A rental firm needs a floor-standing six-axis industrial robot arm with a hollow wrist. Its customers tend machines, handle parts and weld, usually in two shifts. Units move to a new site every few months, are programmed by people new to them, and get knocked and overrun. The firm wants to lift an arm onto a plinth, plug it in and trust it. Hoses and cables for the tool must pass through the wrist, where they can't snag.

The firm's control cabinet stays separate. It feeds six three-phase motors through one power plug and one signal plug. The arm must comply with ISO 10218-1.

The maker is a general machine shop with a small assembly crew. It can't cut bevel gears, and has €80,000 for dedicated tooling on the whole arm.

| Need | Target or limit |
|---|---|
| Payload | 15 kg, centred up to 100 mm ahead of the tool face and 80 mm off its axis |
| Reach, turning axis of the base to wrist centre | 1,470 mm |
| Swing about the base | at least 300° |
| Speed | three main axes at least 150°/s, wrist axes at least 250°/s |
| Repeatability | ±0.1 mm |
| Clear passage through the wrist | at least 30 mm |
| Mass without cabinet | at most 200 kg, with lifting points |
| Mounting | 400 mm square plinth, four M16 anchors on a 290 mm square; connections may overhang at the rear |
| Overrun of a main axis at full speed | no damage to the structure; repair at the customer's site |
| Protection | IP54 |
| Volume | 400 a year |
| Build cost without cabinet | at most €10,000 |

**Design reasoning**

J1 turns the base, J2 is the shoulder, J3 the elbow, J4 rolls the forearm, J5 bends the wrist and J6 turns the tool.

**What a stretched, loaded arm asks of each axis**

1. **Divide the reach.** J2 stands 180 mm ahead of J1. The upper arm is 580 mm; J4 lies 205 mm above J3, and the wrist centre 680 mm along it. Reach is 180 + 580 + √(205² + 680²) = 1,470 mm.

2. **Hold the load on rated torque.** In two-shift work an arm may stand stretched for long spells. With estimated link masses, J2 holds (15×1.505 + 24×0.25 + 20×0.73 + 9.8×1.06 + 4.7×1.32) × 9.81 = 586 N·m. J3 holds (15×0.925 + 20×0.15 + 9.8×0.48 + 4.7×0.74) × 9.81 = 246 N·m. The load's offset gives J5 about 35 N·m, J4 up to 40 and J6 12.

| Axis | Needed at rest, N·m | Drive, rated / peak, N·m | Axis speed | Motor speed / limit, rpm |
|---|---|---|---|---|
| J1 | – | 490 / 1,225 | 175°/s | 3,100 / 4,500 |
| J2 | 586 | 655 / 1,950 | 175°/s | 3,530 / 4,500 |
| J3 | 246 | 284 / 850 | 185°/s | 3,240 / 5,000 |
| J4 | 40 | 71 / 213 | 330°/s | 4,400 / 6,500 |
| J5 | 35 | 43 / 96 | 360°/s | 5,610 / 6,500 |
| J6 | 12 | 21 / 64 | 600°/s | 6,360 / 6,500 |

J1 only accelerates: about 90 kg·m² at 1,225 N·m reaches 175°/s in 0.22 s, before friction and rotor inertia.

3. **Put the elbow motor at the elbow.** A parallel linkage would keep it at the shoulder, but adds a rod, a crank and pivots that wear in hire. J2 can hold the elbow's weight, so there is no linkage, and no balancer.

**An arm on one side, with the forearm back in the middle**

4. **Carry the elbow from one side.** A fork needs two aligned bearings at each joint. One hollow arm bolts directly to the outputs of the J2 and J3 reducers, and both its hubs can be cut in one clamping. The forearm returns to the centre plane, so with the hand straight its weight and load tip the J2 bearings by only about 50 N·m. The arm's middle is a box of about 150 × 60 mm with 8 mm walls; J2's full peak gives 1,950,000 / 107,000 = 18 MPa, where the cast alloy endures about 60 in reversed bending.

5. **Choose reducers by size and bore.** ±0.1 mm at 1,490 mm is 14 arc seconds at J2, so play matters. J1 to J3 have cycloidal reducers, J4 to J6 strain-wave units. Belts sit only on the motor side of J5 and J6, where the reducer divides their error by 81 and 50.

**A clear way for cables and hoses**

6. **Keep J1 and J4 hollow.** The J1 motor stands off centre and drives through 75:23 spur gears, leaving a 49 mm tube for the harness. At J4 a motor behind the drum would block the cables. It hangs below instead, and drives a 40:25 bevel pair around a 30 mm tube. We can't cut that pair, so it is bought with finished bores.

7. **Put the J6 motor in the wrist, off the axis.** Nested shafts from the forearm would need more bevel gears and fill the bore. The motor weighs 0.7 kg, and its belt leaves room for a fixed liner of 35 mm bore. Tool air and signals end at the forearm's hatch; the user's lines run outside to a clamp and through the liner.

8. **Let lines twist or bend over a length.** They twist between a tie bar in the rear box and a seal above the J1 tube. Across J2 and J3 they lie in 31 mm spiral conduits, which brass glands hold and bond to earth.

**Castings that suit 400 a year**

9. **Sand-cast eight pieces.** Steel dies for so many large hollow parts would not fit the tooling budget, and welding them would swamp a small crew. Patterns suit the volume. They ask for 1.2° draft, 3 mm machining stock and openings that hold the cores.

10. **Iron below, aluminium above.** Base and turret are ductile iron, with walls from 8 mm; their weight loads neither J2 nor J3. The links beyond J2 are A356-T6. Iron is 2.7 times as dense, and J2 has only about 70 N·m in hand.

11. **Make the forearm's neck solid.** The wrist swings beside a single cheek. Its neck is 60 × 21.5 mm, but thins to 14.5 mm beside the nose, where the belt case ends. There J4's peak gives 213,000 / (0.28 × 60 × 14.5²) = 60 MPa in shear, without help from the rib. The alloy endures only about 35 in reversed shear, and bending comes on top. The thin part must grow thicker unless a fatigue sum with the rib clears it.

**Overruns by people new to the arm**

12. **Let a soft pin bend before a casting breaks.** Polyurethane rings take slow overruns. At full speed, S355 pins bend under an estimated 26, 36 and 11 kN at J1, J2 and J3. Rigid stops would pass higher forces into the castings. The J1 pin comes out through a covered window in the base; the J3 pin is driven out from behind.

**Making**

- Castings: machine reducer pilots and faces; pilots centre the reducers, and diamond pins only clock them.
- Turned pieces: C45 for tubes, liner, ring, flange and J4 shaft; 6061 for pulleys and carrier; hardened 16MnCr5 for the spur gears.
- Flat covers, sheet brackets and gaskets: laser-cut, with no dedicated tools.
- Bought: six braked servo motors (J1 and J2 share a type), reducers, bearings, seals, belts and plugs. The junction comes with the harness.

**Assembly**

1. Build the J1 centre gear into its reducer, screw that under the turret, and set both on the base.
2. Fit the cable tube, rear box, J2 reducer and main motors.
3. Bolt on the upper arm, then the elbow with its J3 drive.
4. On the bench, fit the J4 reducer, J5 drive, wrist and J6 drive to the forearm. Two jack bushes lower the J6 motor 3.5 mm to take the belt, then lift it to tension.
5. Bolt the forearm to the elbow; shim and fit the J4 pinion, then its motor and the rear cover.
6. Fit the junction and connect the harness; fill with grease and set the zeros by the notches on each axis.

**Service**

- Encoder cells come out with their own cover; the board stays in place.
- The J2 and J3 motors come out with their input gears. Their brakes go too, so the service manual must call for a hoist to hold the arm first.
- With ring nut, tool flange and J6 motor off, the liner slides forward and bares the J5 output screws.

**Check against the brief**

| Target | Verdict |
|---|---|
| 15 kg, offset | Torque suffices at rest on all axes; J2 is at about 90% of its rating. Cycles and the reducers' bearings to be tested. Life in two shifts isn't shown: the reducers' hours must be worked out from real cycles, and the forearm's thin neck cleared or thickened |
| Reach 1,470 mm | Met: 1,470 mm |
| Swing 300° | Met: 340° |
| Speeds 150 and 250°/s | Met by gearing: lowest 175 and 330°/s |
| ±0.1 mm | To be tested |
| Passage 30 mm | Bore met: 35 mm in liner and flange. Lines that can't snag: not met. Between hatch and liner the tool's lines stay exposed and can snag. The wrist's tail swings 96 mm from J5 and the nose stands at 101, so a 6 mm line is pinched. Before release the lines need a cover along the forearm and more room under the tail, and must be tried over J5's full range |
| 200 kg, lifting points | Met: about 179 kg, summed over the links; size slings for that. One M12 and two M10 threads take lifting eyes |
| Plinth and anchors | Met: 340 mm foot, 290 mm square; the connector box and its plugs, one for power and one for signals, overhang at the rear |
| Overrun and site repair | Not met at J2: 36 kN on its rear pin, 190 mm from the axis, tips the J1 reducer with 36 × 0.19 = 6.8 kN·m, and that size bears about 3.5 for a moment. J2's stops must yield at far less force, over a longer travel, before any arm is hired out: behind, under 3.5 / 0.19 = 18 kN less what the arm's weight takes up, so its 285 J need more than 16 mm; in front, where 36 × 0.136 = 4.9 kN·m is also too much, under 25 kN less the same. J2's front pin sits in a blind press fit and must be pulled; it also needs a seat that lets a bent pin go on site, as J1's does. J1 and J3 to be tested |
| IP54 | To be tested; gaskets and shaft seals provided |
| ISO 10218-1 | To be assessed with the cabinet before release: stop functions, axis limits, brake release |
| 400 a year | Served by patterns and flat cut parts; capacity to be tested |
| Tooling €80,000 | Not costed; served by sand casting and laser cutting. Needs quotes for patterns and fixtures |
| €10,000 | Not costed; served by sand casting, cut sheet, a shared main motor and no balancer. Bought parts and shop hours must be added up first |

A weak spot I accept: J6's motor runs within 3% of its speed limit. Others stay open. The wrist axes have no hard stops, only the controller's limits; a lost zero could wind up J4's cables, so J4 needs a stop or a safety-rated limit. The tool face has its own pattern, six M4 on 58 mm, so ISO 9409-1 tools need an adapter; the firm has yet to say if that will do. The J1 reducer's tilting-moment rating and the life of the twisting cables remain to be confirmed. That rating carries the whole arm, and a J2 overrun exceeds it until J2's stops are softened. The model doesn't have these changes yet: it still has the forearm's thin neck and J2's stiff stops and blind front pin seat, and lacks a J4 stop, the cover for the tool's lines and the extra room under the wrist's tail.

design.py (build123d, millimetres) builds the pieces and their assembly, and ends with product, the parts list, where each made piece names the folder of its shop programs. Part 1 of 5:

FILE: design.py
"""Six-axis floor robot with a hollow wrist: 15 kg payload, 1470 mm reach."""
import math
from functools import cache
from typing import NamedTuple

from build123d import *


X, Y, Z = Vector(1, 0, 0), Vector(0, 1, 0), Vector(0, 0, 1)
CUT, KEEP = Mode.SUBTRACT, Mode.INTERSECT


class Holes(NamedTuple):
    """A pattern of like holes: their mouths, the way these face, a counterbore (diameter, depth), how far a port runs on below its thread, and a fine pitch."""
    at: list
    out: Vector
    d: float
    depth: float
    kind: str = "drilled"
    sunk: tuple = ()
    run: float = 0
    fine: float = 0

    @property
    def pitch(self):
        return self.fine or PITCH[self.d]


class Seat(NamedTuple):
    """Machined bores on one axis, as (diameter, depth below the mouth), the widest first; entered: the inner steps that have a lead-in too."""
    at: tuple
    out: Vector
    steps: list
    lead: float = 0.8
    entered: tuple = ()


class Mark(NamedTuple):
    """A zero mark: a square notch in a face, from a place out over the rim. At an axis's zero, one gauge key lies in the notches of both its links."""
    at: tuple
    out: Vector
    way: Vector
    wide: float = 4


class Belt(NamedTuple):
    """A toothed belt and its two pulleys; under: how far their tips lie under the pitch diameter; groove: its depth, the radii of its root and of the tips, and the angle of its flanks."""
    pitch: float
    teeth: int
    wide: float
    back: float
    under: float
    groove: tuple
    driver: int
    driven: int

    @property
    def centres(self):
        straight = (self.teeth - (self.driver + self.driven) / 2) * self.pitch / 2
        return round(straight - ((self.driven - self.driver) * self.pitch / math.pi) ** 2 / (8 * straight), 1)

    def tips(self, teeth):
        return teeth * self.pitch / math.pi - self.under


class Servo(NamedTuple):
    """An AC servo motor: flange, pilot, screw circle, body length, shaft and key; end_tap: thread and depth in the shaft's end, to DIN 332."""
    frame: float
    flange: float
    pilot: float
    pilot_h: float
    circle: float
    screw: int
    length: float
    shaft: float
    shaft_l: float
    key: float
    end_tap: tuple = ()


class Cycloid(NamedTuple):
    """A two-stage cycloidal reducer, measured from its output face; rows: (radius, angles) of the screws in each of three posts."""
    body: float
    flange: float
    flange_at: float
    flange_t: float
    length: float
    circle: float
    count: int
    screw: int
    carrier: float
    rows: tuple
    post_screw: int
    crank: float
    sun: float


class Diamond(NamedTuple):
    """A diamond pin: its head's diameter and height, the width of the head's two lands, and its shank's diameter and length."""
    head: float
    high: float
    land: float
    shank: float
    long: float


class Wave(NamedTuple):
    """A hollow strain-wave unit, measured from the back of its flange; cover and shaft_z stand out from it; pin: the angle of the dowel in its ring."""
    flange: float
    flange_t: float
    circle: float
    angles: tuple
    screw: int
    ring: float
    length: float
    ring_circle: float
    ring_count: int
    ring_screw: int
    cup: float
    shaft: float
    bore: float
    shaft_z: tuple
    cover: tuple
    key: float
    pin: float = 0


def across(axis):
    return (Y, Z) if abs(axis.X) > 0.9 else (X, Z) if abs(axis.Y) > 0.9 else (X, Y)


def evenly(count, first=0):
    return tuple(first + 360 * k / count for k in range(count))


def circle(centre, axis, d, angles):
    u, v = across(axis)
    return [Vector(centre) + (u * math.cos(math.radians(a)) + v * math.sin(math.radians(a))) * d / 2 for a in angles]


def grid(centre, axis, wide, high):
    u, v = across(axis)
    return [Vector(centre) + u * i * wide / 2 + v * j * high / 2 for i, j in ((1, 1), (-1, 1), (-1, -1), (1, -1)) if (wide or i > 0) and (high or j > 0)]


def posts(unit, centre, axis, first):
    return [p for r, angles in unit.rows for p in circle(centre, axis, 2 * r, [a + b for a in evenly(3, first) for b in angles])]


def ports(at, out, run):
    """Ports for taper plugs, M12 x 1.5."""
    return Holes([Vector(p) for p in at], out, 12, 14, "tapped", run=run, fine=1.5)


def grease_ways(unit, centre, axis, first):
    return circle(centre, axis, round(GREASE_WAY * unit.carrier), evenly(3, first + 60))


def dowel_hole(centre, out, d, angle, dowel):
    """The tight hole for the dowel that clocks a reducer, on a circle about its axis."""
    return Holes(circle(centre, out, d, [angle]), out, dowel.shank - DOWEL_PRESS, dowel.long + 0.5, "reamed")


def post_dowel(unit, centre, out, angle):
    return dowel_hole(centre, out, round(POST_DOWEL * unit.carrier), angle, MAIN_DOWEL)


def mirrored(half):
    """An outline from its upper half."""
    return half + [(u, -v, *r) for u, v, *r in half[::-1] if v]


def box(u0, u1, v0, v1, r=0):
    return [(u0, v0, r), (u1, v0, r), (u1, v1, r), (u0, v1, r)]


# ---------------------------------------------------------------- Axes and pose
SHOULDER_X, SHOULDER_Z = 180, 445
ARM = 580                       # J2 to J3
RISE = 205                      # J3 to the J4 line
FORE = 680                      # J3 to the wrist centre, along J4
HAND = 100                      # wrist centre to the flange face
LEAN, LIFT, BEND = 26.5, 25.5, 8.5    # upper arm back, forearm up, wrist down
RANGES = {"J1": (-170, 170), "J2": (-160, 90), "J3": (-85, 175), "J4": (-190, 190), "J5": (-130, 130), "J6": (-360, 360)}  # from the upright arm and level forearm

# ---------------------------------------------------------------- Shop sizes
DRAFT, STOCK = 1.2, 3           # sand casting: degrees, and machining stock
SLIP, RUN, PRESS, TIGHT = 0.04, 0.1, 0.04, 0.012    # on diameter: pilots, running fits, press fits, bearing seats (k5, N7)
BREAK = 0.3                     # the programs break the cut edges that a hand meets by so much
GASKET, SQUEEZED = 1, 0.8       # NBR sheet, free and fitted
PITCH = {3: 0.5, 4: 0.7, 5: 0.8, 6: 1, 8: 1.25, 10: 1.5, 12: 1.75}
CLEAR = {3: 3.4, 4: 4.5, 5: 5.5, 6: 6.6, 8: 9, 10: 11, 12: 13}
HEAD = {3: 5.5, 4: 7, 5: 8.5, 6: 10, 8: 13, 10: 16, 12: 18}     # ISO 4762
SOCKET = {3: 2.5, 4: 3, 5: 4, 6: 5, 8: 6, 10: 8, 12: 10}
O_RING_ROOM = (5.5, 1.5)        # recess round a pilot, in which its flange squeezes a 2 mm cord by 25%: on diameter, and deep
KEYWAY = {3: 1.4, 4: 1.8, 5: 2.3, 6: 2.8}                       # DIN 6885: depth in the hub, by width
MAIN_DOWEL, WRIST_DOWEL = Diamond(6, 7, 1, 4, 6), Diamond(4, 4, 0.8, 3, 3.5)     # one at each face of each reducer; the larger is DIN 6321 C
DOWEL_PRESS, DOWEL_SLIP, DOWEL_FLATS = 0.01, 0.01, 30     # a shank's interference; a head's g6, and the slope of its four flats
PILOT, SHIM, MARK_L = 4, 0.5, 12    # depth of the main reducers' output pilots; shims are picked from 0.3 to 0.8 at assembly; run of a zero mark

# ---------------------------------------------------------------- Bought drives
# The reducers' faces follow their catalogue classes. J4 and J5 are hat-type units; J6 is a short cup-type unit of size 25, whose 45 mm shaft is the bore of its flexible bearing, 45 x 61 x 9.
MAIN_SERVO = Servo(130, 12, 110, 6, 145, 8, 190, 22, 50, 6, (8, 19))    # J1, J2: 2 kW
ELBOW_SERVO = Servo(80, 8, 70, 3, 90, 6, 160, 19, 35, 6, (6, 16))       # J3: 1 kW
ROLL_SERVO = Servo(60, 7, 50, 3, 70, 5, 112, 14, 30, 5)         # J4: 400 W
BEND_SERVO = ROLL_SERVO._replace(length=90)                     # J5: 200 W
HAND_SERVO = Servo(40, 5, 30, 2.5, 46, 4, 100, 8, 25, 3)        # J6: 150 W
RV1 = Cycloid(182, 222, 52, 22, 81, 204, 8, 10, 150, ((60, (-22, 0, 22)),), 10, 55, 72)
RV2 = Cycloid(190, 222, 40, 20, 80, 206, 16, 8, 160, ((72, (-22.5, -7.5, 7.5, 22.5)), (54, (-20, 0, 20))), 10, 48, 40)
RV3 = Cycloid(126, 159, 38, 18, 66, 145, 16, 6, 108, ((46, (-27, -9, 9, 27)), (31, (-14, 14))), 8, 33, 32)
SW4 = Wave(142, 18, 132, evenly(12, 15), 5, 110, 40, 100, 12, 5, 84, 45, 36, (0.5, 56.5), (0, 0), 4)
SW5 = Wave(90, 14, 84, evenly(12, 15), 3, 70, 34, 62, 8, 4, 52, 30, 21, (-15, 31), (54, 3), 3)
SW6 = Wave(93, 16, 84, tuple(a + b for a in evenly(4, 45) for b in (-12, 12)), 4, 70, 19, 58, 6, 4, 63.5, 45, 41, (-34, 15), (72, 18), 0, 193)
OUT6_PILOT = (51, 3)            # recess in the J6 output
RATIO = {"J1": 32.54, "J2": 121, "J3": 105, "J4": 50, "J5": 81, "J6": 50}   # J5 drives by its circular spline, which adds one to the unit's ratio
GREASE_WAY = 0.82               # the reducers' grease holes lie beside the cranks, at this share of the output's diameter
POST_DOWEL, POST_ANGLE = 0.84, 42     # and their dowel holes at this share, so many degrees from a post
BELT5 = Belt(5, 84, 9, 1.7, 1.14, (2.16, 1.56, 0.5, 7), 26, 30)     # HTD 420-5M-9, in H5M grooves to ISO 13050
BELT6 = Belt(3, 88, 6, 1.2, 0.76, (1.28, 0.91, 0.3, 7), 44, 56)     # HTD 264-3M-6, in H3M grooves
SUN_FLOOR, SUN_CLEAR = 8, 1.5   # at J2 and J3 a draw bolt holds the floor of the input gear's socket on the motor shaft's end; the gear runs so far clear of the carrier
DRAW_WASHERS = {8: (8.7, 14, 1), 6: (6.7, 11, 1)}       # bonded seals, which keep the grease out of the socket

# ---------------------------------------------------------------- End stops
# A polyurethane ring takes a slow overrun. At full speed its pin of soft steel bends and is then renewed: at J1, 400 J bend it 29 degrees under 26 kN;
# at J2, 285 J bend it 34 degrees under 36 kN; at J3, 87 J bend it 25 degrees under 11 kN. At J1 and J3 the shank is much thicker than the part that bends, so that the socket stays round.
STOP1_D, STOP1_OUT, BUFFER1 = 22, 48, (20, 30, 24)      # J1: the part that bends, and its length; the ring's bore, outside and length
STOP1_SHANK, STOP1_IN, STOP1_GROOVE = 35, 28, (32, 8, 15)       # a slip fit, held by a set screw in a groove: its diameter, width and distance from the socket's mouth
STOP_D, STOP_IN, BUFFER = 18, 25, (20, 36, 22)      # J2
STOP3_D, STOP3_OUT, BUFFER3 = 14, 31, (12, 36, 20)      # J3
STOP3_SHANK, STOP3_IN, STOP3_COLLAR = 20, 35, (24, 2)   # pressed into a through hole, and driven out from behind
STRETCH = 0.5                   # the rings are so much smaller than their pins

# ---------------------------------------------------------------- Base
FOOT, FOOT_T, PAD, RELIEF, FOOT_BLEND = 340, 20, 68, 5, 12
DRUM_R, DRUM_TOP, IRON_WALL = 168, 222, 8
DECK_Z, DECK_UNDER, DECK_FACE = 150, 128, 176   # seat of the J1 reducer
FLOOR_Z, FLOOR_D, FLOOR_T = 11, 272, 3  # floor plate
NECK_X, PORT = -185, box(-68, 68, 37, 119, 14)  # face of the rear neck, and its cable port
RIB_X, RIB_Y, RIB_BOSS = -112, 138, (-112, -152, 136)
DRAIN, TAB = (67, -179, 145), (146, 104, 205)
MARK1_X, MARK1_W = 180, 18              # pads for the J1 zero marks
LUG1_X, LUG1_T, LUG1_TOP, LUG1_FOOT = -118, 14, 194, 172    # J1 stop lug
WELL_AT, WELL_CUT, WELL_COVER, WELL_PITCH, WELL_Y = (0, 179), (88, 62), (116, 80), (103, 56), 170   # with J1 at 90 degrees, the stop pin is seen and changed through this window
ANCHOR, PIN_OFF = 290, 117      # M16 anchors on a square, 8 mm pins beside them
TUBE1_D, TUBE1_BORE, TUBE1_TOP, TUBE1_FLANGE, TUBE1_T = 55, 49, 292, 84, 5
ANCHOR_HOLES = Holes(grid((0, 0, 0), Z, ANCHOR, ANCHOR), -Z, 18, 26)
PIN_HOLES = Holes(grid((ANCHOR / 2, 0, 0), Z, 0, 2 * PIN_OFF) + grid((-PIN_OFF, 0, 0), Z, 0, ANCHOR), -Z, 8, 26, "reamed")
FLOOR_SEAT = Seat((0, 0, RELIEF), -Z, [(FLOOR_D + 2, FLOOR_Z - RELIEF)], 0)
FLOOR_TAPS = Holes(circle((0, 0, FLOOR_Z), Z, 256, evenly(12)), -Z, 4, 8, "tapped")
DECK_SEAT = Seat((0, 0, DECK_Z + PILOT), Z, [(RV1.carrier, PILOT), (TUBE1_D, 32)], 0.5)
DECK_DOWEL = post_dowel(RV1, (0, 0, DECK_Z), Z, POST_ANGLE)
DECK_HOLES = Holes(posts(RV1, (0, 0, DECK_UNDER), Z, 0), -Z, CLEAR[10], 26)
TUBE1_SEAT = Seat((0, 0, DECK_UNDER), -Z, [(TUBE1_D + O_RING_ROOM[0], O_RING_ROOM[1])], 0.5)
TUBE1_TAPS = Holes(circle((0, 0, DECK_UNDER), Z, 70, evenly(4, 45)), -Z, 5, 10, "tapped")
NECK_TAPS = Holes(grid((NECK_X, 0, 92), X, 170, 110), -X, 6, 14, "tapped")
SUMP_SEAT = Seat(grease_ways(RV1, (0, 0, DECK_Z), Z, 0)[2], Z, [(20, 14)], 0)        # under one of the reducer's grease holes
DRAIN_TAP = ports([DRAIN], (Vector(DRAIN) - SUMP_SEAT.at + Z * 10).normalized(), 109)  # J1 grease outlet, drilled through a rib to that sump
WEEP_OUT = X.rotate(Axis.Z, 115)
WEEP_HOLE = Holes([WEEP_OUT * DRUM_R + Z * (DECK_UNDER + 18)], WEEP_OUT, 8, 18)     # lets water out of the dry well round the reducer
EARTH1_TAP = Holes([Vector(-72, 26, DECK_UNDER)], -Z, 6, 12, "tapped")
RIB_TAPS = [Holes([Vector(RIB_BOSS[0], way * RIB_BOSS[1], RIB_BOSS[2])], Y * -way, 10, 16, "tapped") for way in (1, -1)]   # swivel eyes for two legs of the lifting sling
BASE_MARK = Mark((MARK1_X - 4, 0, DRUM_TOP), Z, X)
WELL_TAPS = Holes(grid((WELL_AT[0], WELL_Y, WELL_AT[1]), Y, *WELL_PITCH), Y, 4, 8, "tapped")

# ---------------------------------------------------------------- Connector box
BOX_W, BOX_Z, BOX_X, BOX_WALL, BOX_BACK, PLATE_T = 262, (10, 184), -244, 5, 6, 4
PLATE_X, BACK_X = BOX_X - SQUEEZED, NECK_X - SQUEEZED
BOX_MID = sum(BOX_Z) / 2
BOX_TAPS = Holes(grid((BOX_X, 0, BOX_MID), X, BOX_W - 16, BOX_Z[1] - BOX_Z[0] - 16) + grid((BOX_X, 0, BOX_MID), X, 0, BOX_Z[1] - BOX_Z[0] - 16) + grid((BOX_X, 0, BOX_MID), X, BOX_W - 16, 0), -X, 4, 10, "tapped")
POWER_AT, POWER_CUT, POWER_PITCH = (0, 50), (108, 35), (130, 32)    # Han 24B
SIGNAL_AT, SIGNAL_CUT, SIGNAL_PITCH = (72, 112), (60, 35), (83, 32)  # Han 10B
HATCH_AT, HATCH_CUT, HATCH_PITCH, HATCH_LAND, HATCH_T = (-79, 125), (44, 60), (62, 76), 7, 4       # only the cells come out with this cover; the board stays on the plate
AIR_AT, EARTH_AT, PANEL_HOLE = (92, 50), (-92, 50), 12.5
BOARD_AT, BOARD, BOARD_PITCH, BOARD_T, STANDOFF = (-8, 120), (70, 54), (62, 46), 1.6, 10
PACK_AT, PACK, PACK_PITCH = HATCH_AT, (38, 54), 44
BOARD_PLUGS = {"J1": (-20, 16), "J2": (14, -13), "J3": (16, -3), "J4": (-14, -3), "J5": (-14, -13)}     # battery, cabinet, J1 and J2 encoders, arm trunk
TIE_BAR, TIE_SLOTS = (57, 72), range(-54, 55, 18)   # the harness is tied to it where it leaves the box: its edges, and its slots

# ---------------------------------------------------------------- Turret
DISC_R, DISC_Z, DISC_TOP, TOP_Z = 169, 224, 244, 285
MODULE1, WHEEL1_Z, PINION1_Z = 2, 75, 23    # J1 spur stage
MOTOR1_Y = MODULE1 * (WHEEL1_Z + PINION1_Z) / 2
WHEEL1_AT, WHEEL1_T, SLEEVE_D, SLEEVE_TOP = 238, 18, 65, 268
RING_R, RING_Y, MOTOR2_Y, MOTOR2_FACE, OUT2_Y = 118, -98, -30, 184, -140
COWL_Y, COWL_SLANT = 32, 13
SERVICE_R, SERVICE_Y, LID_T = 196, (-148, 90), 2
NECK_ROWS = [(226, 66, 156, -97, 70, 6, 20), (376, 72, 273, -97, 40, 6, 34)]  # z, x0, x1, y0, y1, near and far corner
NECK_ROOF = [(60, 345), (79, 345), (79, 378, 12), (108, 351), (108, 400), (60, 400)]     # an arch joins the neck's rear wall to the shoulder ring
WINDOW = ((99, 292), (136, 279), 18)
SLEEVE_AT, SLEEVE_R = (-100, -184, 256), 21
SIDE_PORT, SLOPE_PORT, SLOPE = (-50, -153, 264), (-5, -152, 264), 32
CHEEK1_X, CHEEK1_TOP, CHEEK1_Y = (-61, 16), 284, (-184, -100)   # a wedge overhangs the disc, and carries the round port on its slope
FRONT_WINDOW = ((-76, 267), (-76, 299), 9)
STOP1_AT, STOP2_Y = (138, 0, DISC_Z), RING_Y - 10
STOP2_AT = [(8, STOP2_Y, 364), (120, STOP2_Y, 323)]     # the arm's stop behind; and its stop in front
STOP2_BOSS = (21, 17)
RING_FACE, EYE_AT, EYE_PAD, EYE_FACE = 2 * RING_R, (SHOULDER_X, -46, SHOULDER_Z + RING_R + 3), 32, 36    # the pad on the ring carries the zero mark and the lifting eye
BRACKET1_AT, GLAND1_AT, BRACKET1_W = (-8, -82, 335), (0, -26, 400), 56     # harness bracket
CAP1_D, CAP1_FLANGE, CAP1_T, CAP1_H, CAP1_CIRCLE, CAP1_ANGLES = 62, 92, 4, 23, 82, (0, 180, 270)    # cap over the J1 tube
TOP_X, TOP_NOTCH, TOP_WIDE = 59, (-37, -113, -78), (95, 64)   # the machined top ends at the shoulder ring, goes round the gusset, and widens behind the ring to carry the whole J1 motor
TURRET_TOP = [(-230, -175), (30, -175), (30, TOP_NOTCH[1]), TOP_NOTCH[:2], TOP_NOTCH[::2], (TOP_X, TOP_NOTCH[2], 25), (TOP_X, TOP_WIDE[1]), (*TOP_WIDE, 25), (TOP_WIDE[0], 190), (-230, 190)]
SHOULDER = Vector(SHOULDER_X, 0, SHOULDER_Z)
CASE1_SEAT = Seat((0, 0, DISC_Z), -Z, [(RV1.body, 8)])
BEARING1_SEAT = Seat((0, 0, 259), -Z, [(85 + SLIP / 2, SLEEVE_TOP - 259), (78, 13)])     # the outer ring stands still under its load: it slides in, and is bonded
SEAL1_SEAT = Seat((0, 0, TOP_Z), Z, [(70, 8), (58, 14)])
MOTOR1_SEAT = Seat((0, MOTOR1_Y, TOP_Z), Z, [(MAIN_SERVO.pilot + O_RING_ROOM[0], O_RING_ROOM[1]), (MAIN_SERVO.pilot, 6.5), (56, 52)], 0.5)
CASE1_TAPS = Holes(circle((0, 0, DISC_Z), Z, RV1.circle, evenly(RV1.count, 22.5)), -Z, 10, 16, "tapped")
MOTOR1_TAPS = Holes(circle((0, MOTOR1_Y, TOP_Z), Z, MAIN_SERVO.circle, evenly(4, 45)), Z, 8, 15, "tapped")
LID_TAPS = Holes(circle((0, 0, TOP_Z), Z, 2 * SERVICE_R - 18, (157, 179, 201, 223)) + [Vector(-38, -138, TOP_Z), Vector(-87, 0, TOP_Z)], Z, 4, 8, "tapped")
GREASE1_TAP = ports([(-52, -22, TOP_Z)], Z, 12)
STOP1_SEAT = Seat(STOP1_AT, -Z, [(STOP1_SHANK, STOP1_IN)], 0.5)
STOP1_TAP = Holes([Vector(MARK1_X, 0, DISC_Z + STOP1_GROOVE[2])], X, 6, MARK1_X - STOP1_AT[0] - STOP1_SHANK / 2 + 3, "tapped")
CASE1_DOWEL = dowel_hole((0, 0, DISC_Z), -Z, RV1.circle, 45, MAIN_DOWEL)
CAP1_TAPS = Holes(circle((0, 0, TOP_Z), Z, CAP1_CIRCLE, CAP1_ANGLES), Z, 4, 8, "tapped")
CASE2_SEAT = Seat(SHOULDER + Y * RING_Y, -Y, [(RV2.flange + 1, 18), (RV2.body, 40), (55, 48), (44, 70)], entered=(1, 2))
CASE2_TAPS = Holes(circle(SHOULDER + Y * (RING_Y + 18), Y, RV2.circle, evenly(RV2.count, 6)), -Y, RV2.screw, 13, "tapped")
MOTOR2_SEAT = Seat(SHOULDER + Y * MOTOR2_Y, Y, [(MAIN_SERVO.pilot, 6.5)])
MOTOR2_TAPS = Holes(circle(SHOULDER + Y * MOTOR2_Y, Y, MAIN_SERVO.circle, evenly(4, 45)), Y, 8, 15, "tapped")
OUTLET2_TAP = ports([Vector(MOTOR2_SEAT.at) - Z * 78], Y, 18)    # J2 grease outlet
STOP2_HOLES = Holes([Vector(p) for p in STOP2_AT], -Y, STOP_D, STOP_IN + 3, "reamed")
CASE2_DOWEL = dowel_hole(SHOULDER + Y * (RING_Y + 18), -Y, RV2.circle, 6 - 180 / RV2.count, MAIN_DOWEL)
EYE_TAP = Holes([Vector(EYE_AT)], Z, 12, 22, "tapped")      # for a DIN 580 eyebolt, the sling's third leg; the centre of gravity lies between the three
TURRET_MARKS = [Mark((MARK1_X - 4, 0, DISC_Z), -Z, X), Mark(SHOULDER + Y * RING_Y + Z * (RING_R + 1), -Y, Z)]
SLEEVE_HOLE = Holes([Vector(SLEEVE_AT)], -Y, 25, 54)
SIDE_TAP = ports([SIDE_PORT], -Y, 12)
SLOPE_OUT = Vector(math.cos(math.radians(SLOPE)), 0, math.sin(math.radians(SLOPE)))
SLOPE_HOLE = Holes([Vector(SLOPE_PORT)], SLOPE_OUT, 25, 16)
FIXTURE_HOLES = Holes(circle((0, 0, DISC_Z), Z, 296, (42, 135, 165, 215)), -Z, 9, 24)    # for the machining fixture; two drain the service pocket
BRACKET1_TAPS = Holes(grid(BRACKET1_AT, Y, 0, 20), Y, 5, 9, "tapped")

# ---------------------------------------------------------------- Upper arm: J2 at its origin, z along it
HUB2_R, HUB3_R, BACK_R, FRONT_R = 105, 75, 2300, 905
BOW_Y, BOW_Z, BOW_R, ARM_T, ARM_EDGE, ARM_WALL = -207, 275, 2100, 60, 12, 8
ARM_PARTING = -160
HUB2_Y, HUB3_Y, OUT3_Y = -122, -116, -138
DISH2_Y, DISH3_Y, DISH2_R, DISH3_R = -161, -164, 84, 57
TEAR_AT, TEAR_R, TEAR_HOLE = (-44, 126), 19, (-74, 158)    # the pocket's tip opens into the hollow
POSTS2, POSTS3 = 30, 90         # first cluster of screws in each hub
ARM_PADS, PAD_PITCH = [(-80, -211, 158), (-10, -206, 459)], 24
GLANDS, GLAND_Y, GLAND_PLATE, GLAND_PITCH, GLAND_HOLE = [(-30, 265), (-24, 410)], -139, (64, 84, 3), (48, 68), 32.5  # harness plates
GLAND_FACE, PAD_FACE, DISH3_FACE = (72, 92), 52, 2 * DISH3_R - 3     # machined
GREASE2_BOSS = (11, 18)         # radius and height of the inlet's boss in the shoulder pocket
# Buttresses that meet the buffers 2 degrees beyond both ends of J2 and J3: x and z of the nose, the way and length of the slope behind it, and its top
LUGS = [(-47, 184, 0, 95, STOP2_Y - 2), (71, 116, 148, 70, STOP2_Y - 2), (19, ARM - 96.5, 180, 85, -103), (-76, ARM - 62.5, 310, 70, -103)]
LUG_R, WASHER_PLATE_T = 13, 4
EARTH2_AT, EARTH2_FACE = (-30, -182, 246), 16       # in the hollow, under the lower harness plate
OUT2_SEAT = Seat((0, HUB2_Y, 0), Y, [(RV2.body + 4, HUB2_Y - OUT2_Y - PILOT), (RV2.carrier, HUB2_Y - OUT2_Y)], 0.5, (1,))
OUT3_SEAT = Seat((0, HUB3_Y, ARM), Y, [(RV3.body + 3, HUB3_Y - OUT3_Y - PILOT), (RV3.carrier, HUB3_Y - OUT3_Y)], 0.5, (1,))
OUT2_DOWEL, OUT3_DOWEL = post_dowel(RV2, (0, OUT2_Y, 0), Y, POSTS2 - POST_ANGLE), post_dowel(RV3, (0, OUT3_Y, ARM), Y, POSTS3 - POST_ANGLE)
ARM_MARKS = [Mark((0, HUB2_Y, RING_R + 1), Y, Z), Mark((4 - HUB3_R, HUB3_Y, ARM), Y, -X)]
OUT2_HOLES = Holes(posts(RV2, (0, DISH2_Y, 0), Y, POSTS2), -Y, CLEAR[10], 24)
OUT3_HOLES = Holes(posts(RV3, (0, DISH3_Y, ARM), Y, POSTS3), -Y, CLEAR[8], 29)
GREASE2_TAP = ports(grease_ways(RV2, (0, DISH2_Y - GREASE2_BOSS[1], 0), Y, POSTS2)[2:], -Y, 12 + GREASE2_BOSS[1])
OUTLET3_TAP = ports(grease_ways(RV3, (0, DISH3_Y, ARM), Y, POSTS3)[1:2], -Y, 14)    # the J3 grease leaves here, after it has passed the whole reducer
EARTH2_TAP = Holes([Vector(EARTH2_AT)], Y, 6, 12, "tapped")
PAD_TAPS = [Holes(grid(at, Y, PAD_PITCH, 0), -Y, 6, 7, "tapped") for at in ARM_PADS]
GLAND_TAPS = Holes([p for x, z in GLANDS for p in grid((x, GLAND_Y, z), Y, *GLAND_PITCH)], Y, 4, 7, "tapped")

# ---------------------------------------------------------------- Elbow: J3 at its origin, x along the forearm
HUB_R, HUB_Y, COWL3_Y, COWL3_SLANT, MOTOR3_Y = 87, -98, 34, 22, -50
DRUM4_R, DRUM4_X = 91, (78, 203)
WAIST_ROWS = [(55, 14, 180, -70, 108, 22, 16), (74, 40, 197, -68, 122, 22, 16), (104, 68, 200, -64, 120, 24, 18), (134, 78, 200, -69, 110, 24, 20), (164, 84, 200, -79, 98, 22, 22), (194, 92, 198, -86, 86, 18, 18)]
ALU_WALL = 7
OUT4_X, WALL4_X, SOLE_Z = 207, 157, 58      # J4 output face, back of its wall, face for the pinion carrier
BEVEL_M, BEVEL_PINION, BEVEL_WHEEL, BEVEL_FACE, APEX_X = 2, 25, 40, 12, 125
PINION4_BORE, PINION4_KEY, PINION4_FRONT, WHEEL4_FRONT = 20, 6, 31.5, 21        # fronts: from the apex
CARRIER_T, CARRIER_D, CARRIER_L, CARRIER_PILOT = 10, 96, 104, 56
CARRIER_Z, SOLE_WINDOW = SOLE_Z - SHIM - CARRIER_T, box(96, 180, 58, 104, 10)   # the waist is dry, and open below
SOLE_R, WALL4_FACE, REAR4_FACE, MOTOR3_FACE = CARRIER_D / 2 + 1, 114, 166, 116   # machined
STOP3_AT, STOP3_BOSS, STOP3_WEB = (89, HUB_Y + 8, 42), 19, (46, 36)      # the boss is webbed to the hub: radius of the web's far end, and how far out that lies
GUSSET, GUSSET_Y = [(50, -24), (82, -24), (104, 26, 40), (146, 57), (146, 66), (50, 66)], (-70, -52)    # carries the waist out from the hub
DRUM_BOSS, DRUM_PADS, DRUM_PAD_Z = (134, -75, RISE + 65), (110, 156), RISE + 96
GUARD_AT, GUARD_SLOPE, GUARD, GUARD_PITCH, GUARD_T = (118, -74, 50), 22, (74, 96, 14), 16, 2    # rail round the J4 motor's plugs: its two legs and its height
GUARD_WAY = X.rotate(Axis.Y, GUARD_SLOPE)
JUNCTION_AT, JUNCTION, JUNCTION_PITCH, JUNCTION_FACE = (115, 126, 97), (100, 70, 44), (56, 54), 22    # harness junction
COVER4_D, COVER4_T, COVER4_PILOT = 146, 5, 124
TUBE4_D, TUBE4_BORE, TUBE4_X = 35, 30, (76, 228)
CASE3_SEAT = Seat((0, HUB_Y, 0), -Y, [(RV3.flange + 1, 16), (RV3.body, 28), (42, 35), (34, 50)], entered=(1, 2))
CASE3_TAPS = Holes(circle((0, HUB_Y + 16, 0), Y, RV3.circle, evenly(RV3.count, 11.25)), -Y, 6, 14, "tapped")
MOTOR3_SEAT = Seat((0, MOTOR3_Y, 0), Y, [(ELBOW_SERVO.pilot, 3.5)])
MOTOR3_TAPS = Holes(circle((0, MOTOR3_Y, 0), Y, ELBOW_SERVO.circle, evenly(4, 45)), Y, 6, 13, "tapped")
MOUTH4_SEAT = Seat((DRUM4_X[1], 0, RISE), X, [(SW4.flange + 8, 14)])
RING4_SEAT = Seat((OUT4_X - SW4.length + 5, 0, RISE), X, [(SW4.ring, 5), (86, 20)])
RING4_HOLES = Holes(circle((OUT4_X - SW4.length, 0, RISE), X, SW4.ring_circle, evenly(SW4.ring_count, 15)), X, CLEAR[5], 16)
COVER4_SEAT = Seat((DRUM4_X[0], 0, RISE), -X, [(COVER4_PILOT, 18)], 1)
COVER4_TAPS = Holes(circle((DRUM4_X[0], 0, RISE), X, 135, evenly(6)), -X, 4, 9, "tapped")
CARRIER_SEAT = Seat((APEX_X, 0, SOLE_Z), -Z, [(CARRIER_PILOT, 20)], 1)
CARRIER_TAPS = Holes(circle((APEX_X, 0, SOLE_Z), Z, 82, evenly(4)), -Z, 5, 9.5, "tapped")
STOP3_HOLE = Holes([Vector(STOP3_AT)], -Y, STOP3_SHANK, GUSSET_Y[1] - STOP3_AT[1] + 2, "reamed", sunk=(STOP3_COLLAR[0] + 1, STOP3_COLLAR[1]))
CASE3_DOWEL = dowel_hole((0, HUB_Y + 16, 0), -Y, RV3.circle, 0, MAIN_DOWEL)
RING4_DOWEL = dowel_hole((OUT4_X - SW4.length, 0, RISE), X, SW4.ring_circle, 270, WRIST_DOWEL)
GREASE3_TAP = ports([Vector(MOTOR3_SEAT.at) - Z * 49], Y, 9)      # J3 grease inlet
DRUM_TAP = ports([DRUM_BOSS], -Y, 24)       # inlet of the J4 gear case, which holds 1.1 l of grease; the outlet is in the elbow cover
DRUM_PAD_TAPS = Holes([p for x in DRUM_PADS for p in grid((x, 0, DRUM_PAD_Z), Z, 0, 44)], Z, 6, 9, "tapped")
JUNCTION_TAPS = Holes(grid(JUNCTION_AT, Y, *JUNCTION_PITCH), Y, 4, 8, "tapped")
GUARD_TAPS = Holes([Vector(GUARD_AT) + GUARD_WAY * k * GUARD_PITCH for k in (0, 1)], -Y, 4, 10, "tapped")
ELBOW_MARKS = [Mark((2.5 - HUB_R, HUB_Y, 0), -Y, -X), Mark((DRUM4_X[1], DRUM4_R - 9, RISE), X, Y)]

# ---------------------------------------------------------------- Forearm: on the J4 line, x counted from J3
ROOT_R, ROOT_X = 80, (204, 227)
FORE_ROWS = [(214, -58, 56, 66, 31, 31), (300, -64, 56, 66, 36, 34), (420, -77, 55, 66, 32, 32), (505, -85, 54, 67, 16, 30), (570, -85, 53, 59, 16, 28), (625, -85, 53, 45, 16, 24), (660, -85, 53, 41, 16, 22)]  # x, y0, y1, half height, near and far corner
SEAM_X, BULKHEAD_X, NOSE_X, RIM_Y, CHEEK_Y = 503, 496, 579, -72, -52
CAP, CAP_Y, CAP_BACK = box(FORE - 68, FORE + 60, -54, 54, 46), -97, -42
NECK_H, NECK_FROM, NOSE_PAD_X = 30, 592, NOSE_X + 6      # the cheek is solid between nose and J5, where the wrist doesn't swing
NOSE_RIB, NOSE_RIB_H = [(NOSE_X - 4, -50), (618, -50), (618, CAP_BACK - 1), (NOSE_PAD_X, -22, 10), (NOSE_PAD_X, 20, 3), (NOSE_X - 4, 22)], 18
BELT_Y, PULLEY_W, PULLEY_RIM, MOTOR5_X = -74, BELT5.wide + 0.5, 2, FORE - BELT5.centres
LEDGE_Y, PLATE5_T, BACK5_Y = -48, 5, -64
TUB = mirrored([(FORE + 47, 47, 46.9), (FORE - 20, 47, 30), (FORE - 34, 33, 12), (582, 33, 6), (576, 49, 8), (508, 49, 6)])
HATCH5_X, HATCH5_Y, HATCH5, HATCH5_CUT, HATCH5_PITCH, HATCH5_T = 400, 58, (170, 68), (136, 40), (154, 54), 3   # far side
HATCH5_BOSS_R, HATCH5_BOSS_DEEP = 5, 14     # bosses inside keep the hatch's screw holes blind
OUTLETS = [(HATCH5_X + 10, 9), (HATCH5_X + 45, -7)]     # tool air and tool signals
ROOT_SEAT = Seat((ROOT_X[0], 0, 0), -X, [(SW4.flange, OUT4_X - ROOT_X[0]), (TUBE4_D + 5, 6), (TUBE4_D, 30)])
ROOT_TAPS = Holes(circle((OUT4_X, 0, 0), X, SW4.circle, SW4.angles), -X, 5, 13.5, "tapped")
ROOT_DOWEL = dowel_hole((OUT4_X, 0, 0), -X, SW4.circle, 270, WRIST_DOWEL)
UNIT5_SEAT = Seat((FORE, BACK5_Y, 0), -Y, [(SW5.flange, SW5.flange_t), (SW5.ring + 3, CAP_BACK - BACK5_Y + 2)])
UNIT5_DOWEL = dowel_hole((FORE, BACK5_Y + SW5.flange_t, 0), -Y, SW5.circle, 0, WRIST_DOWEL)
UNIT5_TAPS = Holes(circle((FORE, BACK5_Y + SW5.flange_t, 0), Y, SW5.circle, SW5.angles), -Y, 3, 9, "tapped")
LEDGE_TAPS = Holes(grid((MOTOR5_X + 2, LEDGE_Y, 0), Y, 46, 78), -Y, 5, 12, "tapped")
RIM_TAPS = Holes([p for x, high in ((522, 111), (594, 84), (FORE - 40, 78), (FORE + 37, 76)) for p in grid((x, RIM_Y, 0), Y, 0, high)], -Y, 4, 10, "tapped")
HATCH5_TAPS = Holes([p for wide in (HATCH5_PITCH[0], HATCH5_PITCH[0] / 2, 0) for p in grid((HATCH5_X, HATCH5_Y, 0), Y, wide, HATCH5_PITCH[1])]
                    + grid((HATCH5_X, HATCH5_Y, 0), Y, HATCH5_PITCH[0], 0), Y, 4, 8, "tapped")
RAMP_TAPS = Holes(grid((NECK_FROM + 7, BACK5_Y, 0), Y, 0, 24), -Y, 4, 10, "tapped")
CLAMP_Y, CLAMP_PITCH, CLAMP_T = 10, 24, 8        # a clamp holds the tool's lines flat on the nose, under the wrist's tail, on their way to the liner
CLAMP_TAPS = Holes(grid((NOSE_PAD_X, CLAMP_Y, 0), X, 0, CLAMP_PITCH), X, 4, 8, "tapped")
FORE_MARKS = [Mark((ROOT_X[0], ROOT_R - 3, 0), -X, Y), Mark((FORE, CAP_BACK, 51), Y, Z)]
COVER5_Y = RIM_Y - SQUEEZED
NOSE_HOLES = Holes([Vector(p.X, FORE_ROWS[-1][1], p.Z) for p in RIM_TAPS.at[:4]], -Y, CLEAR[4], 16, sunk=(8, 5))
CAP_HOLES = Holes([Vector(p.X, CAP_Y, p.Z) for p in RIM_TAPS.at[4:]], -Y, CLEAR[4], 28, sunk=(8, 8.5))

# ---------------------------------------------------------------- Wrist: its centre at the origin, x toward the flange
WRIST_H, WRIST_Y, WRIST_X, TAIL_Y, COLLAR_R, FACE6_X, OUT5_Y = 46, (-39.5, 84), (-48, 60), 25, 48, 71, -30
WRIST_SIDE = mirrored([(WRIST_X[1], WRIST_H, 26), (-20, WRIST_H, 60), (-92, 43, 20)])   # far side
WRIST_ROOM = mirrored([(WRIST_X[1] - 8, WRIST_H - 8, 14), (-20, WRIST_H - 8, 50), (-85, 36, 12)])     # it stays 5 clear of the motor's plugs
PULLEY6_X, PULLEY6_W, HUB6_D, HUB6_T, SLIT = 37.5, BELT6.wide + 0.5, 62, 8, 1
MOTOR6_Y, MOTOR6_X, BRACKET6_T, BRACKET6_H = BELT6.centres, 23, 9, 70
BRACKET6_Y, EAR6_T, EAR6_H, EAR6_FROM = (MOTOR6_Y - 22, MOTOR6_Y + 22), 14, 24, 21     # the bracket's ears reach back beside the motor
# The bracket stands on two jack bushes, whose feet lie against the ends of two slots. A key turns them through the screw holes: they let the motor down to take the belt, and lift it until the belt is tight.
# The two screws then clamp bracket and bushes to the housing, which locks the threads
JACK_D, JACK_PITCH, JACK_L, JACK_FOOT, JACK_KEY, JACK_SPAN, JACK_TRAVEL = 10, 1, 14, (12, 2), 5, 56, 3.5
JACK_AT = (MOTOR6_X + BRACKET6_T - EAR6_T / 2, BRACKET6_Y[0] - JACK_TRAVEL - JACK_FOOT[1], 0)
PAD6_Y, WASHER6_LOCK = JACK_AT[1] + 1, (4.3, 12, 1.6)     # DIN 7349: thick, since the hole under it must pass the key
LOCK6_GRIP = BRACKET6_Y[0] + EAR6_H - JACK_AT[1]
# The liner stands still with the wrist housing. It is a slip fit, held on its shoulder by a ring nut; with nut, tool flange and J6 motor off it slides out forward and bares the J5 output screws
LINER_D, LINER_BORE, LINER_TAIL, LINER_PITCH, LINER_SHOULDER = 40, 35, 38, 1, -36
LINER_NUT_D, LINER_NUT_T, LINER_NUT_SLOT, LINER_RECESS = 45, 8, (5, 2.5), (41.1, 2.8)      # the four slots in the nut's face, wide and deep; the recess for the O-ring under it
LINER_X = (WRIST_X[0] - LINER_NUT_T, HAND - 7)
RING6_D, RING6_X, RING6_GAP, FLANGE_D = 99, 94, 0.3, 70     # the ring stands off the collar, so that it clamps the reducer
BUSH_D, BUSH_BORE, BUSH_COLLAR, WRIST_LID_T = 20, 17, (32, 1.5), 3
OUT5_SEAT = Seat((0, WRIST_Y[0], 0), -Y, [(SW5.ring, OUT5_Y - WRIST_Y[0]), (BUSH_COLLAR[0] + 1, OUT5_Y - WRIST_Y[0] + BUSH_COLLAR[1]), (BUSH_D, 19)])
OUT5_HOLES = Holes(circle((0, OUT5_Y + 8, 0), Y, SW5.ring_circle, evenly(SW5.ring_count, 22.5)), Y, CLEAR[4], 9, sunk=(8, 2))
OUT5_DOWEL = dowel_hole((0, OUT5_Y, 0), -Y, SW5.ring_circle, SW5.pin, WRIST_DOWEL)
UNIT6_SEAT = Seat((FACE6_X, 0, 0), X, [(SW6.cover[0], SW6.cover[1] + 3)])
UNIT6_DOWEL = dowel_hole((FACE6_X, 0, 0), X, SW6.circle, 0, WRIST_DOWEL)
UNIT6_TAPS = Holes(circle((FACE6_X, 0, 0), X, SW6.circle, SW6.angles), X, 4, 13, "tapped")
LINER_SEAT = Seat((LINER_SHOULDER, 0, 0), X, [(LINER_TAIL, LINER_SHOULDER - WRIST_X[0] - 2)], 0.3)
MOUTH6_SEAT = Seat((WRIST_X[0], 0, 0), -X, [LINER_RECESS], 0.3)
WRIST_MARK = Mark((0, WRIST_Y[0], WRIST_H - 4), -Y, Z)
BRACKET6_FACE, LINER_FACE, SHOULDER6_FACE, CHEEK6_X = box(JACK_AT[0] - 15, JACK_AT[0] + 15, -36, 36, 6.5), 49, LINER_D + 0.5, 64   # machined
JACK_SLOTS = [(p - X * 1.5 * JACK_FOOT[0], p) for p in grid(JACK_AT, Y, 0, JACK_SPAN)]
BRACKET6_TAPS = Holes(grid(JACK_AT, Y, 0, JACK_SPAN), Y, 4, 17, "tapped")
WRIST_TAPS = Holes([p for x, high in ((36, 83), (-20, 82.5), (-72, 79), (56, 0), (-88, 0)) for p in grid((x, WRIST_Y[1], 0), Y, 0, high)], Y, 3, 8, "tapped")

# Where each link stands.
ARM_AT = Pos(SHOULDER) * Rot(0, -LEAN, 0)
ELBOW_AT = ARM_AT * Pos(0, 0, ARM) * Rot(0, LEAN - LIFT, 0)
FORE_AT = ELBOW_AT * Pos(0, 0, RISE)
WRIST_AT = FORE_AT * Pos(FORE, 0, 0) * Rot(0, BEND, 0)


# ================================================================ Sketches and features
def outline(corners):
    """A face from corners (u, v) or (u, v, radius)."""
    points, ends = [Vector(c[0], c[1]) for c in corners], []
    for k, (p, corner) in enumerate(zip(points, corners)):
        a, b, r = (points[k - 1] - p).normalized(), (points[(k + 1) % len(points)] - p).normalized(), corner[2] if len(corner) > 2 else 0
        half = math.radians(a.get_angle(b)) / 2
        ends.append((p + a * r / math.tan(half), p + (a + b).normalized() * r * (1 / math.sin(half) - 1), p + b * r / math.tan(half)) if r else (p,))
    edges = []
    for this, following in zip(ends, ends[1:] + ends[:1]):
        edges += [Edge.make_three_point_arc(*this)] if len(this) > 1 else []
        edges += [Edge.make_line(this[-1], following[0])] if (this[-1] - following[0]).length > 1e-6 else []
    return Face(Wire(edges))


def hull(a, ra, b, rb):
    """Two circles and the tangents between them."""
    a, b = Vector(a), Vector(b)
    way = (b - a).normalized()
    left, right = (way.rotate(Axis.Z, s * math.degrees(math.acos((ra - rb) / (b - a).length))) for s in (1, -1))
    return Face(Wire([Edge.make_three_point_arc(a + left * ra, a - way * ra, a + right * ra), Edge.make_line(a + right * ra, b + right * rb),
                      Edge.make_three_point_arc(b + right * rb, b + way * rb, b + left * rb), Edge.make_line(b + left * rb, a + left * ra)]))


def plane(axis, at=0):
    """The drawing plane across an axis: (y, z) across X, (x, z) across Y, (x, y) across Z."""
    u, v = across(axis)
    return Plane(axis * at, x_dir=u, z_dir=u.cross(v))


def prism(shape, axis, start, end, taper=0, mode=Mode.ADD):
    """Extrudes an outline from one station to another; with taper it narrows on the way."""
    face = plane(axis, start) * (outline(shape) if isinstance(shape, list) else shape)
    way = axis * math.copysign(1, end - start)
    extrude(face if face.normal_at().dot(way) > 0 else -face, abs(end - start), dir=way, taper=taper, mode=mode)


@cache
def drafted(corners, axis, low, high, parting=0):
    """A prism that narrows to both sides of the parting."""
    with BuildPart() as block:
        for end in (low, high):
            prism(list(corners), Vector(axis), parting, end, DRAFT)
    return block.part


def drawn(corners, axis, low, high, parting=0, mode=Mode.ADD):
    add(drafted(tuple(corners), tuple(axis), low, high, parting), mode=mode)


def turn(profile, axis=Z, centre=(0, 0, 0), mode=Mode.ADD):
    """Revolves corners (radius, station along the axis)."""
    out = -across(axis)[0] if abs(axis.Z) > 0.9 or abs(axis.X) > 0.9 else -Z
    revolve(Plane(centre, x_dir=out, z_dir=out.cross(axis)) * outline(profile), Axis(centre, axis), mode=mode)


def rod(d, start, end, axis=Z, centre=(0, 0, 0), mode=Mode.ADD):
    turn(box(0, d / 2, start, end), axis, centre, mode)


def boss(tip, out, r, length, edge=2, mode=Mode.ADD):
    """A cast boss, drafted, with a rounded rim."""
    turn([(0, -length), (r + length * 0.04, -length), (r, 0, edge), (0, 0)], out, tip, mode)


def blend(r):
    """Fillets the joint that the last feature made."""
    fillet(edges(Select.NEW), r)


def drill_size(holes):
    return round(holes.d - holes.pitch, 1) if holes.kind == "tapped" else round(holes.d, 1) - 0.25 * (holes.kind == "reamed")


def drill_depth(holes):
    return holes.depth + (holes.run or (3 * holes.pitch if holes.kind == "tapped" else holes.kind == "reamed"))


def drill(*patterns):
    """Cuts patterns of holes. Threads stand at their major diameter, with the tap drill's run-on below."""
    tools = []
    for holes in patterns:
        r, core, deep = holes.d / 2, drill_size(holes) / 2, drill_depth(holes)
        mouth = [(holes.sunk[0] / 2, 0), (holes.sunk[0] / 2, -holes.sunk[1]), (r, -holes.sunk[1])] if holes.sunk else [(r, 0)]
        mouth = [(mouth[0][0], 2)] + mouth[1:]
        end = [(r, -holes.depth)] + ([(core, -holes.depth), (core, -deep)] if core < r else [])
        tool = Solid.revolve(Plane.XZ * outline([(0, 2)] + mouth + end + [(0, -deep - 0.6 * core)]), 360, Axis.Z)
        tools += [Plane(p, z_dir=holes.out).location * tool for p in holes.at]
    add(tools, mode=CUT)


def bore(*seats):
    """Cuts stepped seats, each with a lead-in chamfer."""
    for seat in seats:
        profile, top = [(0, STOCK + 1), (seat.steps[0][0] / 2 + seat.lead, STOCK + 1)], 0
        for k, (d, depth) in enumerate(seat.steps):
            lead = seat.lead * (k in (0, *seat.entered))
            profile += [(d / 2 + lead, -top)] * bool(lead) + [(d / 2, -top - lead)] * bool(top + lead) + [(d / 2, -depth)]
            top = depth
        turn(profile + [(0, -top)], seat.out, seat.at, CUT)


def face_off(at, out, d, stock=STOCK + 3):
    """Machines a round face."""
    rod(d, 0, stock, out, at, CUT)


def notch(*marks):
    for at, out, way, wide in marks:
        extrude(Plane(Vector(at) - out * wide, x_dir=way, z_dir=out) * hull((0, 0), wide / 2, (MARK_L, 0), wide / 2), wide + 1, dir=out, mode=CUT)


def section(u0, u1, v0, v1, radii):
    """A rounded outline whose sides lean in from the parting at v = 0; radii run counter-clockwise from (u1, v1)."""
    t = math.tan(math.radians(DRAFT))
    return outline([(u1, 0), (u1 - t * v1, v1, radii[0]), (u0 + t * v1, v1, radii[1]), (u0, 0), (u0 - t * v0, v0, radii[2]), (u1 + t * v0, v0, radii[3])])


def eased(rows, count):
    """Rows at even steps, on curves that pass through the given ones and never overshoot them."""
    rates = [[(v - u) / (b[0] - a[0]) for u, v in zip(a, b)] for a, b in zip(rows, rows[1:])]
    slopes = [rates[0], *([2 * p * q / (p + q) if p * q > 0 else 0 for p, q in zip(a, b)] for a, b in zip(rates, rates[1:])), rates[-1]]
    for i in range(count):
        s = rows[0][0] + (rows[-1][0] - rows[0][0]) * i / (count - 1)
        k = max(k for k in range(len(rows) - 1) if rows[k][0] <= s)
        h = rows[k + 1][0] - rows[k][0]
        t = (s - rows[k][0]) / h
        yield [(1 + 2 * t) * (1 - t) ** 2 * a + t * (1 - t) ** 2 * h * p + t * t * (3 - 2 * t) * b + t * t * (t - 1) * h * q for a, b, p, q in zip(rows[k], rows[k + 1], slopes[k], slopes[k + 1])]


def neck_sections(rows, wall=0):
    return [plane(Z, z) * section(x0 + wall, x1 - wall, y0 + wall, y1 - wall, [max(r - wall, 4) for r in (far, min(far, 26), near, near)]) for z, x0, x1, y0, y1, near, far in rows]


def fore_sections(wall=0):
    return [plane(X, x) * section(y0 + wall, y1 - wall, wall - h, h - wall, [r - wall for r in (far, near, near, far)]) for x, y0, y1, h, near, far in eased(FORE_ROWS, 16)]

# ================================================================ Castings: skin, room inside, then the machined piece
@cache
def base_skin():
    with BuildPart() as skin:
        turn([(0, 10), (DRUM_R + FOOT_BLEND + 1, 10), (DRUM_R + FOOT_BLEND + 1, FOOT_T - 2), (DRUM_R, FOOT_T - 2, FOOT_BLEND), (DRUM_R - 1, DRUM_TOP + STOCK), (0, DRUM_TOP + STOCK)])
        drawn(box(-FOOT / 2 - 9, FOOT / 2 + 9, -5.5, FOOT_T + 2), Y, -FOOT / 2 - 9, FOOT / 2 + 9)
        drawn(box(-FOOT / 2 - 1, FOOT / 2 + 1, -20, DRUM_TOP + 20), Y, -FOOT / 2, FOOT / 2, mode=KEEP)
        prism(box(-FOOT / 2 - 3, FOOT / 2 + 3, -FOOT / 2 - 3, FOOT / 2 + 3, 16), Z, -8, DRUM_TOP + 20, mode=KEEP)
        drawn(box(NECK_X - 5, -110, 16, 166, 8), Y, -102, 102)
        drawn(box(RIB_X - 10, RIB_X + 10, 12, 208, 8), Y, -RIB_Y, RIB_Y)
        for taps in RIB_TAPS:
            boss(taps.at[0], taps.out, 13, 40)
        boss(Vector(DRAIN) - Y * 5, -Y, 15, 45, 1)
        blend(5)
        with Locations(frame(DRAIN, DRAIN_TAP.out, Z.cross(DRAIN_TAP.out))):
            Box(40, 40, 14, align=(Align.CENTER, Align.CENTER, Align.MIN), mode=CUT)
        boss(TAB, Y, 7, 40)
        drawn(box(DRUM_R - 6, MARK1_X, DRUM_TOP - 22, DRUM_TOP + STOCK - 0.5, 3), Y, -MARK1_W / 2, MARK1_W / 2)
        prism(around(WELL_AT, [size + 3 for size in WELL_COVER], 8), Y, WELL_Y - 20, WELL_Y, DRAFT)
    return skin.part


@cache
def base_room():
    inside = DRUM_R - IRON_WALL
    with BuildPart() as room:
        turn([(0, -20), (120, -20), (120, 27, 3), (inside, 27, 8), (inside, DECK_UNDER + 1, 8), (86, DECK_UNDER + 1, 4), (81, DECK_UNDER - 2), (23, DECK_UNDER - 2), (23, DECK_Z + PILOT), (86, DECK_Z + PILOT, 3),
              (94, DECK_UNDER + 13, 8), (inside, DECK_UNDER + 13, 6), (inside - 1, DRUM_TOP + 20), (0, DRUM_TOP + 20)])
        prism(PORT, X, -130, NECK_X - 20)
        prism(around(WELL_AT, WELL_CUT, 10), Y, WELL_Y - 30, WELL_Y + 10)
        for top, half in ((LUG1_TOP, LUG1_T / 2), (LUG1_FOOT, LUG1_T)):
            prism(box(-170, LUG1_X, DECK_UNDER + 3, top, 4), Y, -half, half, mode=CUT)
        prism(hull(flat([SUMP_SEAT.at], Z)[0], 11, DRAIN[:2], 11), Z, DECK_UNDER + 3, DECK_Z + PILOT, mode=CUT)
    return room.part


def make_base():
    with BuildPart() as base:
        add(base_skin())
        add(base_room(), mode=CUT)
        prism(box(-200, 200, -200, 200), Z, 0, -10, mode=CUT)
        for wide, long in ((FOOT / 2 - PAD, 200), (200, FOOT / 2 - PAD)):
            prism(box(-wide, wide, -long, long), Z, -1, RELIEF, mode=CUT)
        face_off((0, 0, DRUM_TOP), Z, 2 * MARK1_X + 6)
        face_off((0, 0, DECK_UNDER), -Z, DECK_FACE)
        prism(box(-120, 120, 0, 180), X, NECK_X, NECK_X - 10, mode=CUT)
        bore(FLOOR_SEAT, DECK_SEAT, SUMP_SEAT, TUBE1_SEAT)
        drill(ANCHOR_HOLES, PIN_HOLES, FLOOR_TAPS, DECK_HOLES, TUBE1_TAPS, NECK_TAPS, DRAIN_TAP, WEEP_HOLE, DECK_DOWEL, EARTH1_TAP, WELL_TAPS, *RIB_TAPS)
        notch(BASE_MARK)
    return base.part


@cache
def turret_skin():
    with BuildPart() as deck:
        turn([(0, 215), (SERVICE_R, 215), (SERVICE_R, 295), (0, 295)])
        nose = SLOPE_PORT[0] - (295 - SLOPE_PORT[2]) * math.tan(math.radians(SLOPE))
        prism([(-210, 210), (8, 210), (8, SLOPE_PORT[2] - 13 / math.tan(math.radians(SLOPE))), (nose, 295), (-210, 300)], Y, *SERVICE_Y, mode=KEEP)
        turn([(0, 215), (DISC_R, 215), (DISC_R, DISC_TOP, 5), (122, DISC_TOP + 4, 6), (114, 254, 5), (95, 256, 6), (93, 295), (0, 295)])
        prism([(-67, 20), (67, 20), (66, MOTOR1_Y + 66, 16), (-66, MOTOR1_Y + 66, 16)], Z, 215, 295)
        drawn(box(-220, 200, DISC_Z - 5.5, TOP_Z + 5.5), Y, -175, 175, mode=KEEP)
        prism(box(TOP_X - 2, 120, TOP_Z - 3, 300, 3), Y, 28, TOP_WIDE[1] + 2, mode=CUT)
    with BuildPart() as ring:
        turn([(0, RING_Y - STOCK), (RING_R - 2, RING_Y - STOCK, 3), (RING_R, 0), (RING_R - 2, 90), (0, 90)], Y, SHOULDER)
        split(bisect_by=Plane(SHOULDER + Y * COWL_Y, z_dir=Y.rotate(Axis.X, COWL_SLANT)), keep=Keep.BOTTOM)
        fillet(ring.faces().filter_by(GeomType.PLANE).sort_by(Axis.Y)[-1].edges(), 4)
    with BuildPart() as skin:
        add([deck.part, ring.part])
        loft(neck_sections(NECK_ROWS), ruled=True)
        prism([(-16, 240), (120, 240), (160, 550), (-34, 378, 22), (-34, 330, 30), (-20, 290, 30)], Y, BRACKET1_AT[1], RING_Y + 2, 3)
        drawn([(110, 226), (170, 226), (190, 330), (110, 330)], Y, -24, 72)
        drawn(box(DISC_R - 8, MARK1_X, DISC_Z - 5, DISC_TOP + 4, 3), Y, -MARK1_W / 2, MARK1_W / 2)
        drawn(box(SHOULDER_X - EYE_PAD / 2, SHOULDER_X + EYE_PAD / 2, EYE_AT[2] - 13, EYE_AT[2] + STOCK, 3), Y, RING_Y + 1, 2)
        for at, r in zip(STOP2_AT, STOP2_BOSS):
            boss(Vector(at) - Y * 2, -Y, r, 20)
        rear, front = CHEEK1_X
        on_slope = lambda z: SLOPE_PORT[0] + 2 - (z - SLOPE_PORT[2]) * math.tan(math.radians(SLOPE))
        prism([(rear, DISC_Z + 1), (front, DISC_Z + 1), (front, DISC_Z + 10, 6), (on_slope(CHEEK1_TOP), CHEEK1_TOP, 3), (on_slope(CHEEK1_TOP) - 8, CHEEK1_TOP, 3)], Y, *CHEEK1_Y[::-1], DRAFT)
        boss(SLEEVE_AT, -Y, SLEEVE_R, 42, 3)
        boss(SIDE_PORT, -Y, 14, 10)
    return skin.part


@cache
def turret_room():
    with BuildPart() as service:
        turn([(SERVICE_R - 16, 310), (SERVICE_R - 16, 236, 6), (122, 236, 6), (116, 254, 5), (97, 256, 5), (95, 310)])
        prism([(-210, SERVICE_Y[0] + 16), (-46, SERVICE_Y[0] + 16), (-46, -40), (-78, -40), (-78, SERVICE_Y[1] - 12), (-210, SERVICE_Y[1] - 12)], Z, 230, 315, mode=KEEP)
        behind = Vector(SLOPE_PORT) - SLOPE_OUT * 21
        rod(16, -10, 30, Y, behind)
        prism(hull(flat([behind], Y)[0], 9, (-50, behind.Z - 3), 12), Y, SERVICE_Y[0] + 14, SERVICE_Y[0] + 34)
    with BuildPart() as neck:
        loft(neck_sections(NECK_ROWS, IRON_WALL + 2), ruled=True)
        rod(2 * RING_R + 2, -120, 120, Y, SHOULDER, CUT)
        prism(NECK_ROOF, Y, -120, 120, mode=CUT)
        turn([(0, 200), (200, 200), (200, 255), (100, 255), (96, 300), (0, 300)], mode=CUT)
        boss(Vector(STOP1_AT) + Z * (STOP1_IN + 10), Z, STOP1_SHANK / 2 + 9, 14, 4, CUT)
        boss(Vector(STOP2_AT[1]) + Y * (STOP_IN + 14), Y, STOP2_BOSS[1], 24, 4, CUT)
        prism(hull(WINDOW[0], WINDOW[2], WINDOW[1], WINDOW[2]), Y, -115, -74)
        prism(hull((116, 292), 16, (136, 286), 16), Y, 30, 110)
        prism(hull(FRONT_WINDOW[0], FRONT_WINDOW[2], *FRONT_WINDOW[1:]), X, 160, 250)
    with BuildPart() as room:
        turn([(0, 200), (88, 200), (88, 230), (83, 230), (83, 269, 6), (54, 269, 4), (52, 259), (39.5, 259), (39.5, 266), (26, 266), (26, 310), (0, 310)])
        prism(box(-40, 40, MOTOR1_Y - 40, MOTOR1_Y + 52, 20), Z, 251, 268)
        turn([(0, 236), (25, 236, 4), (25, 310), (0, 310)], Z, (0, MOTOR1_Y, 0))
        turn([(0, -115), (108, -115), (108, -83), (92, -83), (92, -61, 4), (19, -61), (19, MOTOR2_Y + 2), (88, MOTOR2_Y + 2, 4), (94, MOTOR2_Y - 18, 6), (RING_R - IRON_WALL, MOTOR2_Y - 18, 8), (RING_R - IRON_WALL, 100), (0, 100)], Y, SHOULDER)
        prism(box(SHOULDER_X - 14, SHOULDER_X + 14, SHOULDER_Z + 84, EYE_AT[2], 3), Y, EYE_AT[1] - 6, EYE_AT[1] + 13, mode=CUT)
        add([service.part, neck.part])
    return room.part


def make_turret():
    with BuildPart() as turret:
        add(turret_skin())
        add(turret_room(), mode=CUT)
        face_off((0, 0, DISC_Z), -Z, 440, 10)
        face_off(SHOULDER + Y * RING_Y, -Y, RING_FACE)
        face_off(SHOULDER + Y * MOTOR2_Y, Y, MOTOR2_FACE)
        for at, r in zip(STOP2_AT, STOP2_BOSS):
            face_off(at, -Y, 2 * r + 4)
        face_off(EYE_AT, Z, EYE_FACE)
        prism(TURRET_TOP, Z, TOP_Z, TOP_Z + 7, mode=CUT)
        bore(CASE1_SEAT, BEARING1_SEAT, SEAL1_SEAT, MOTOR1_SEAT, STOP1_SEAT, CASE2_SEAT, MOTOR2_SEAT)
        drill(CASE1_TAPS, CASE1_DOWEL, MOTOR1_TAPS, LID_TAPS, CAP1_TAPS, GREASE1_TAP, STOP1_TAP, CASE2_TAPS, CASE2_DOWEL, MOTOR2_TAPS, OUTLET2_TAP, STOP2_HOLES, EYE_TAP,
              SIDE_TAP, SLEEVE_HOLE, SLOPE_HOLE, BRACKET1_TAPS, FIXTURE_HOLES)
        notch(*TURRET_MARKS)
    return turret.part
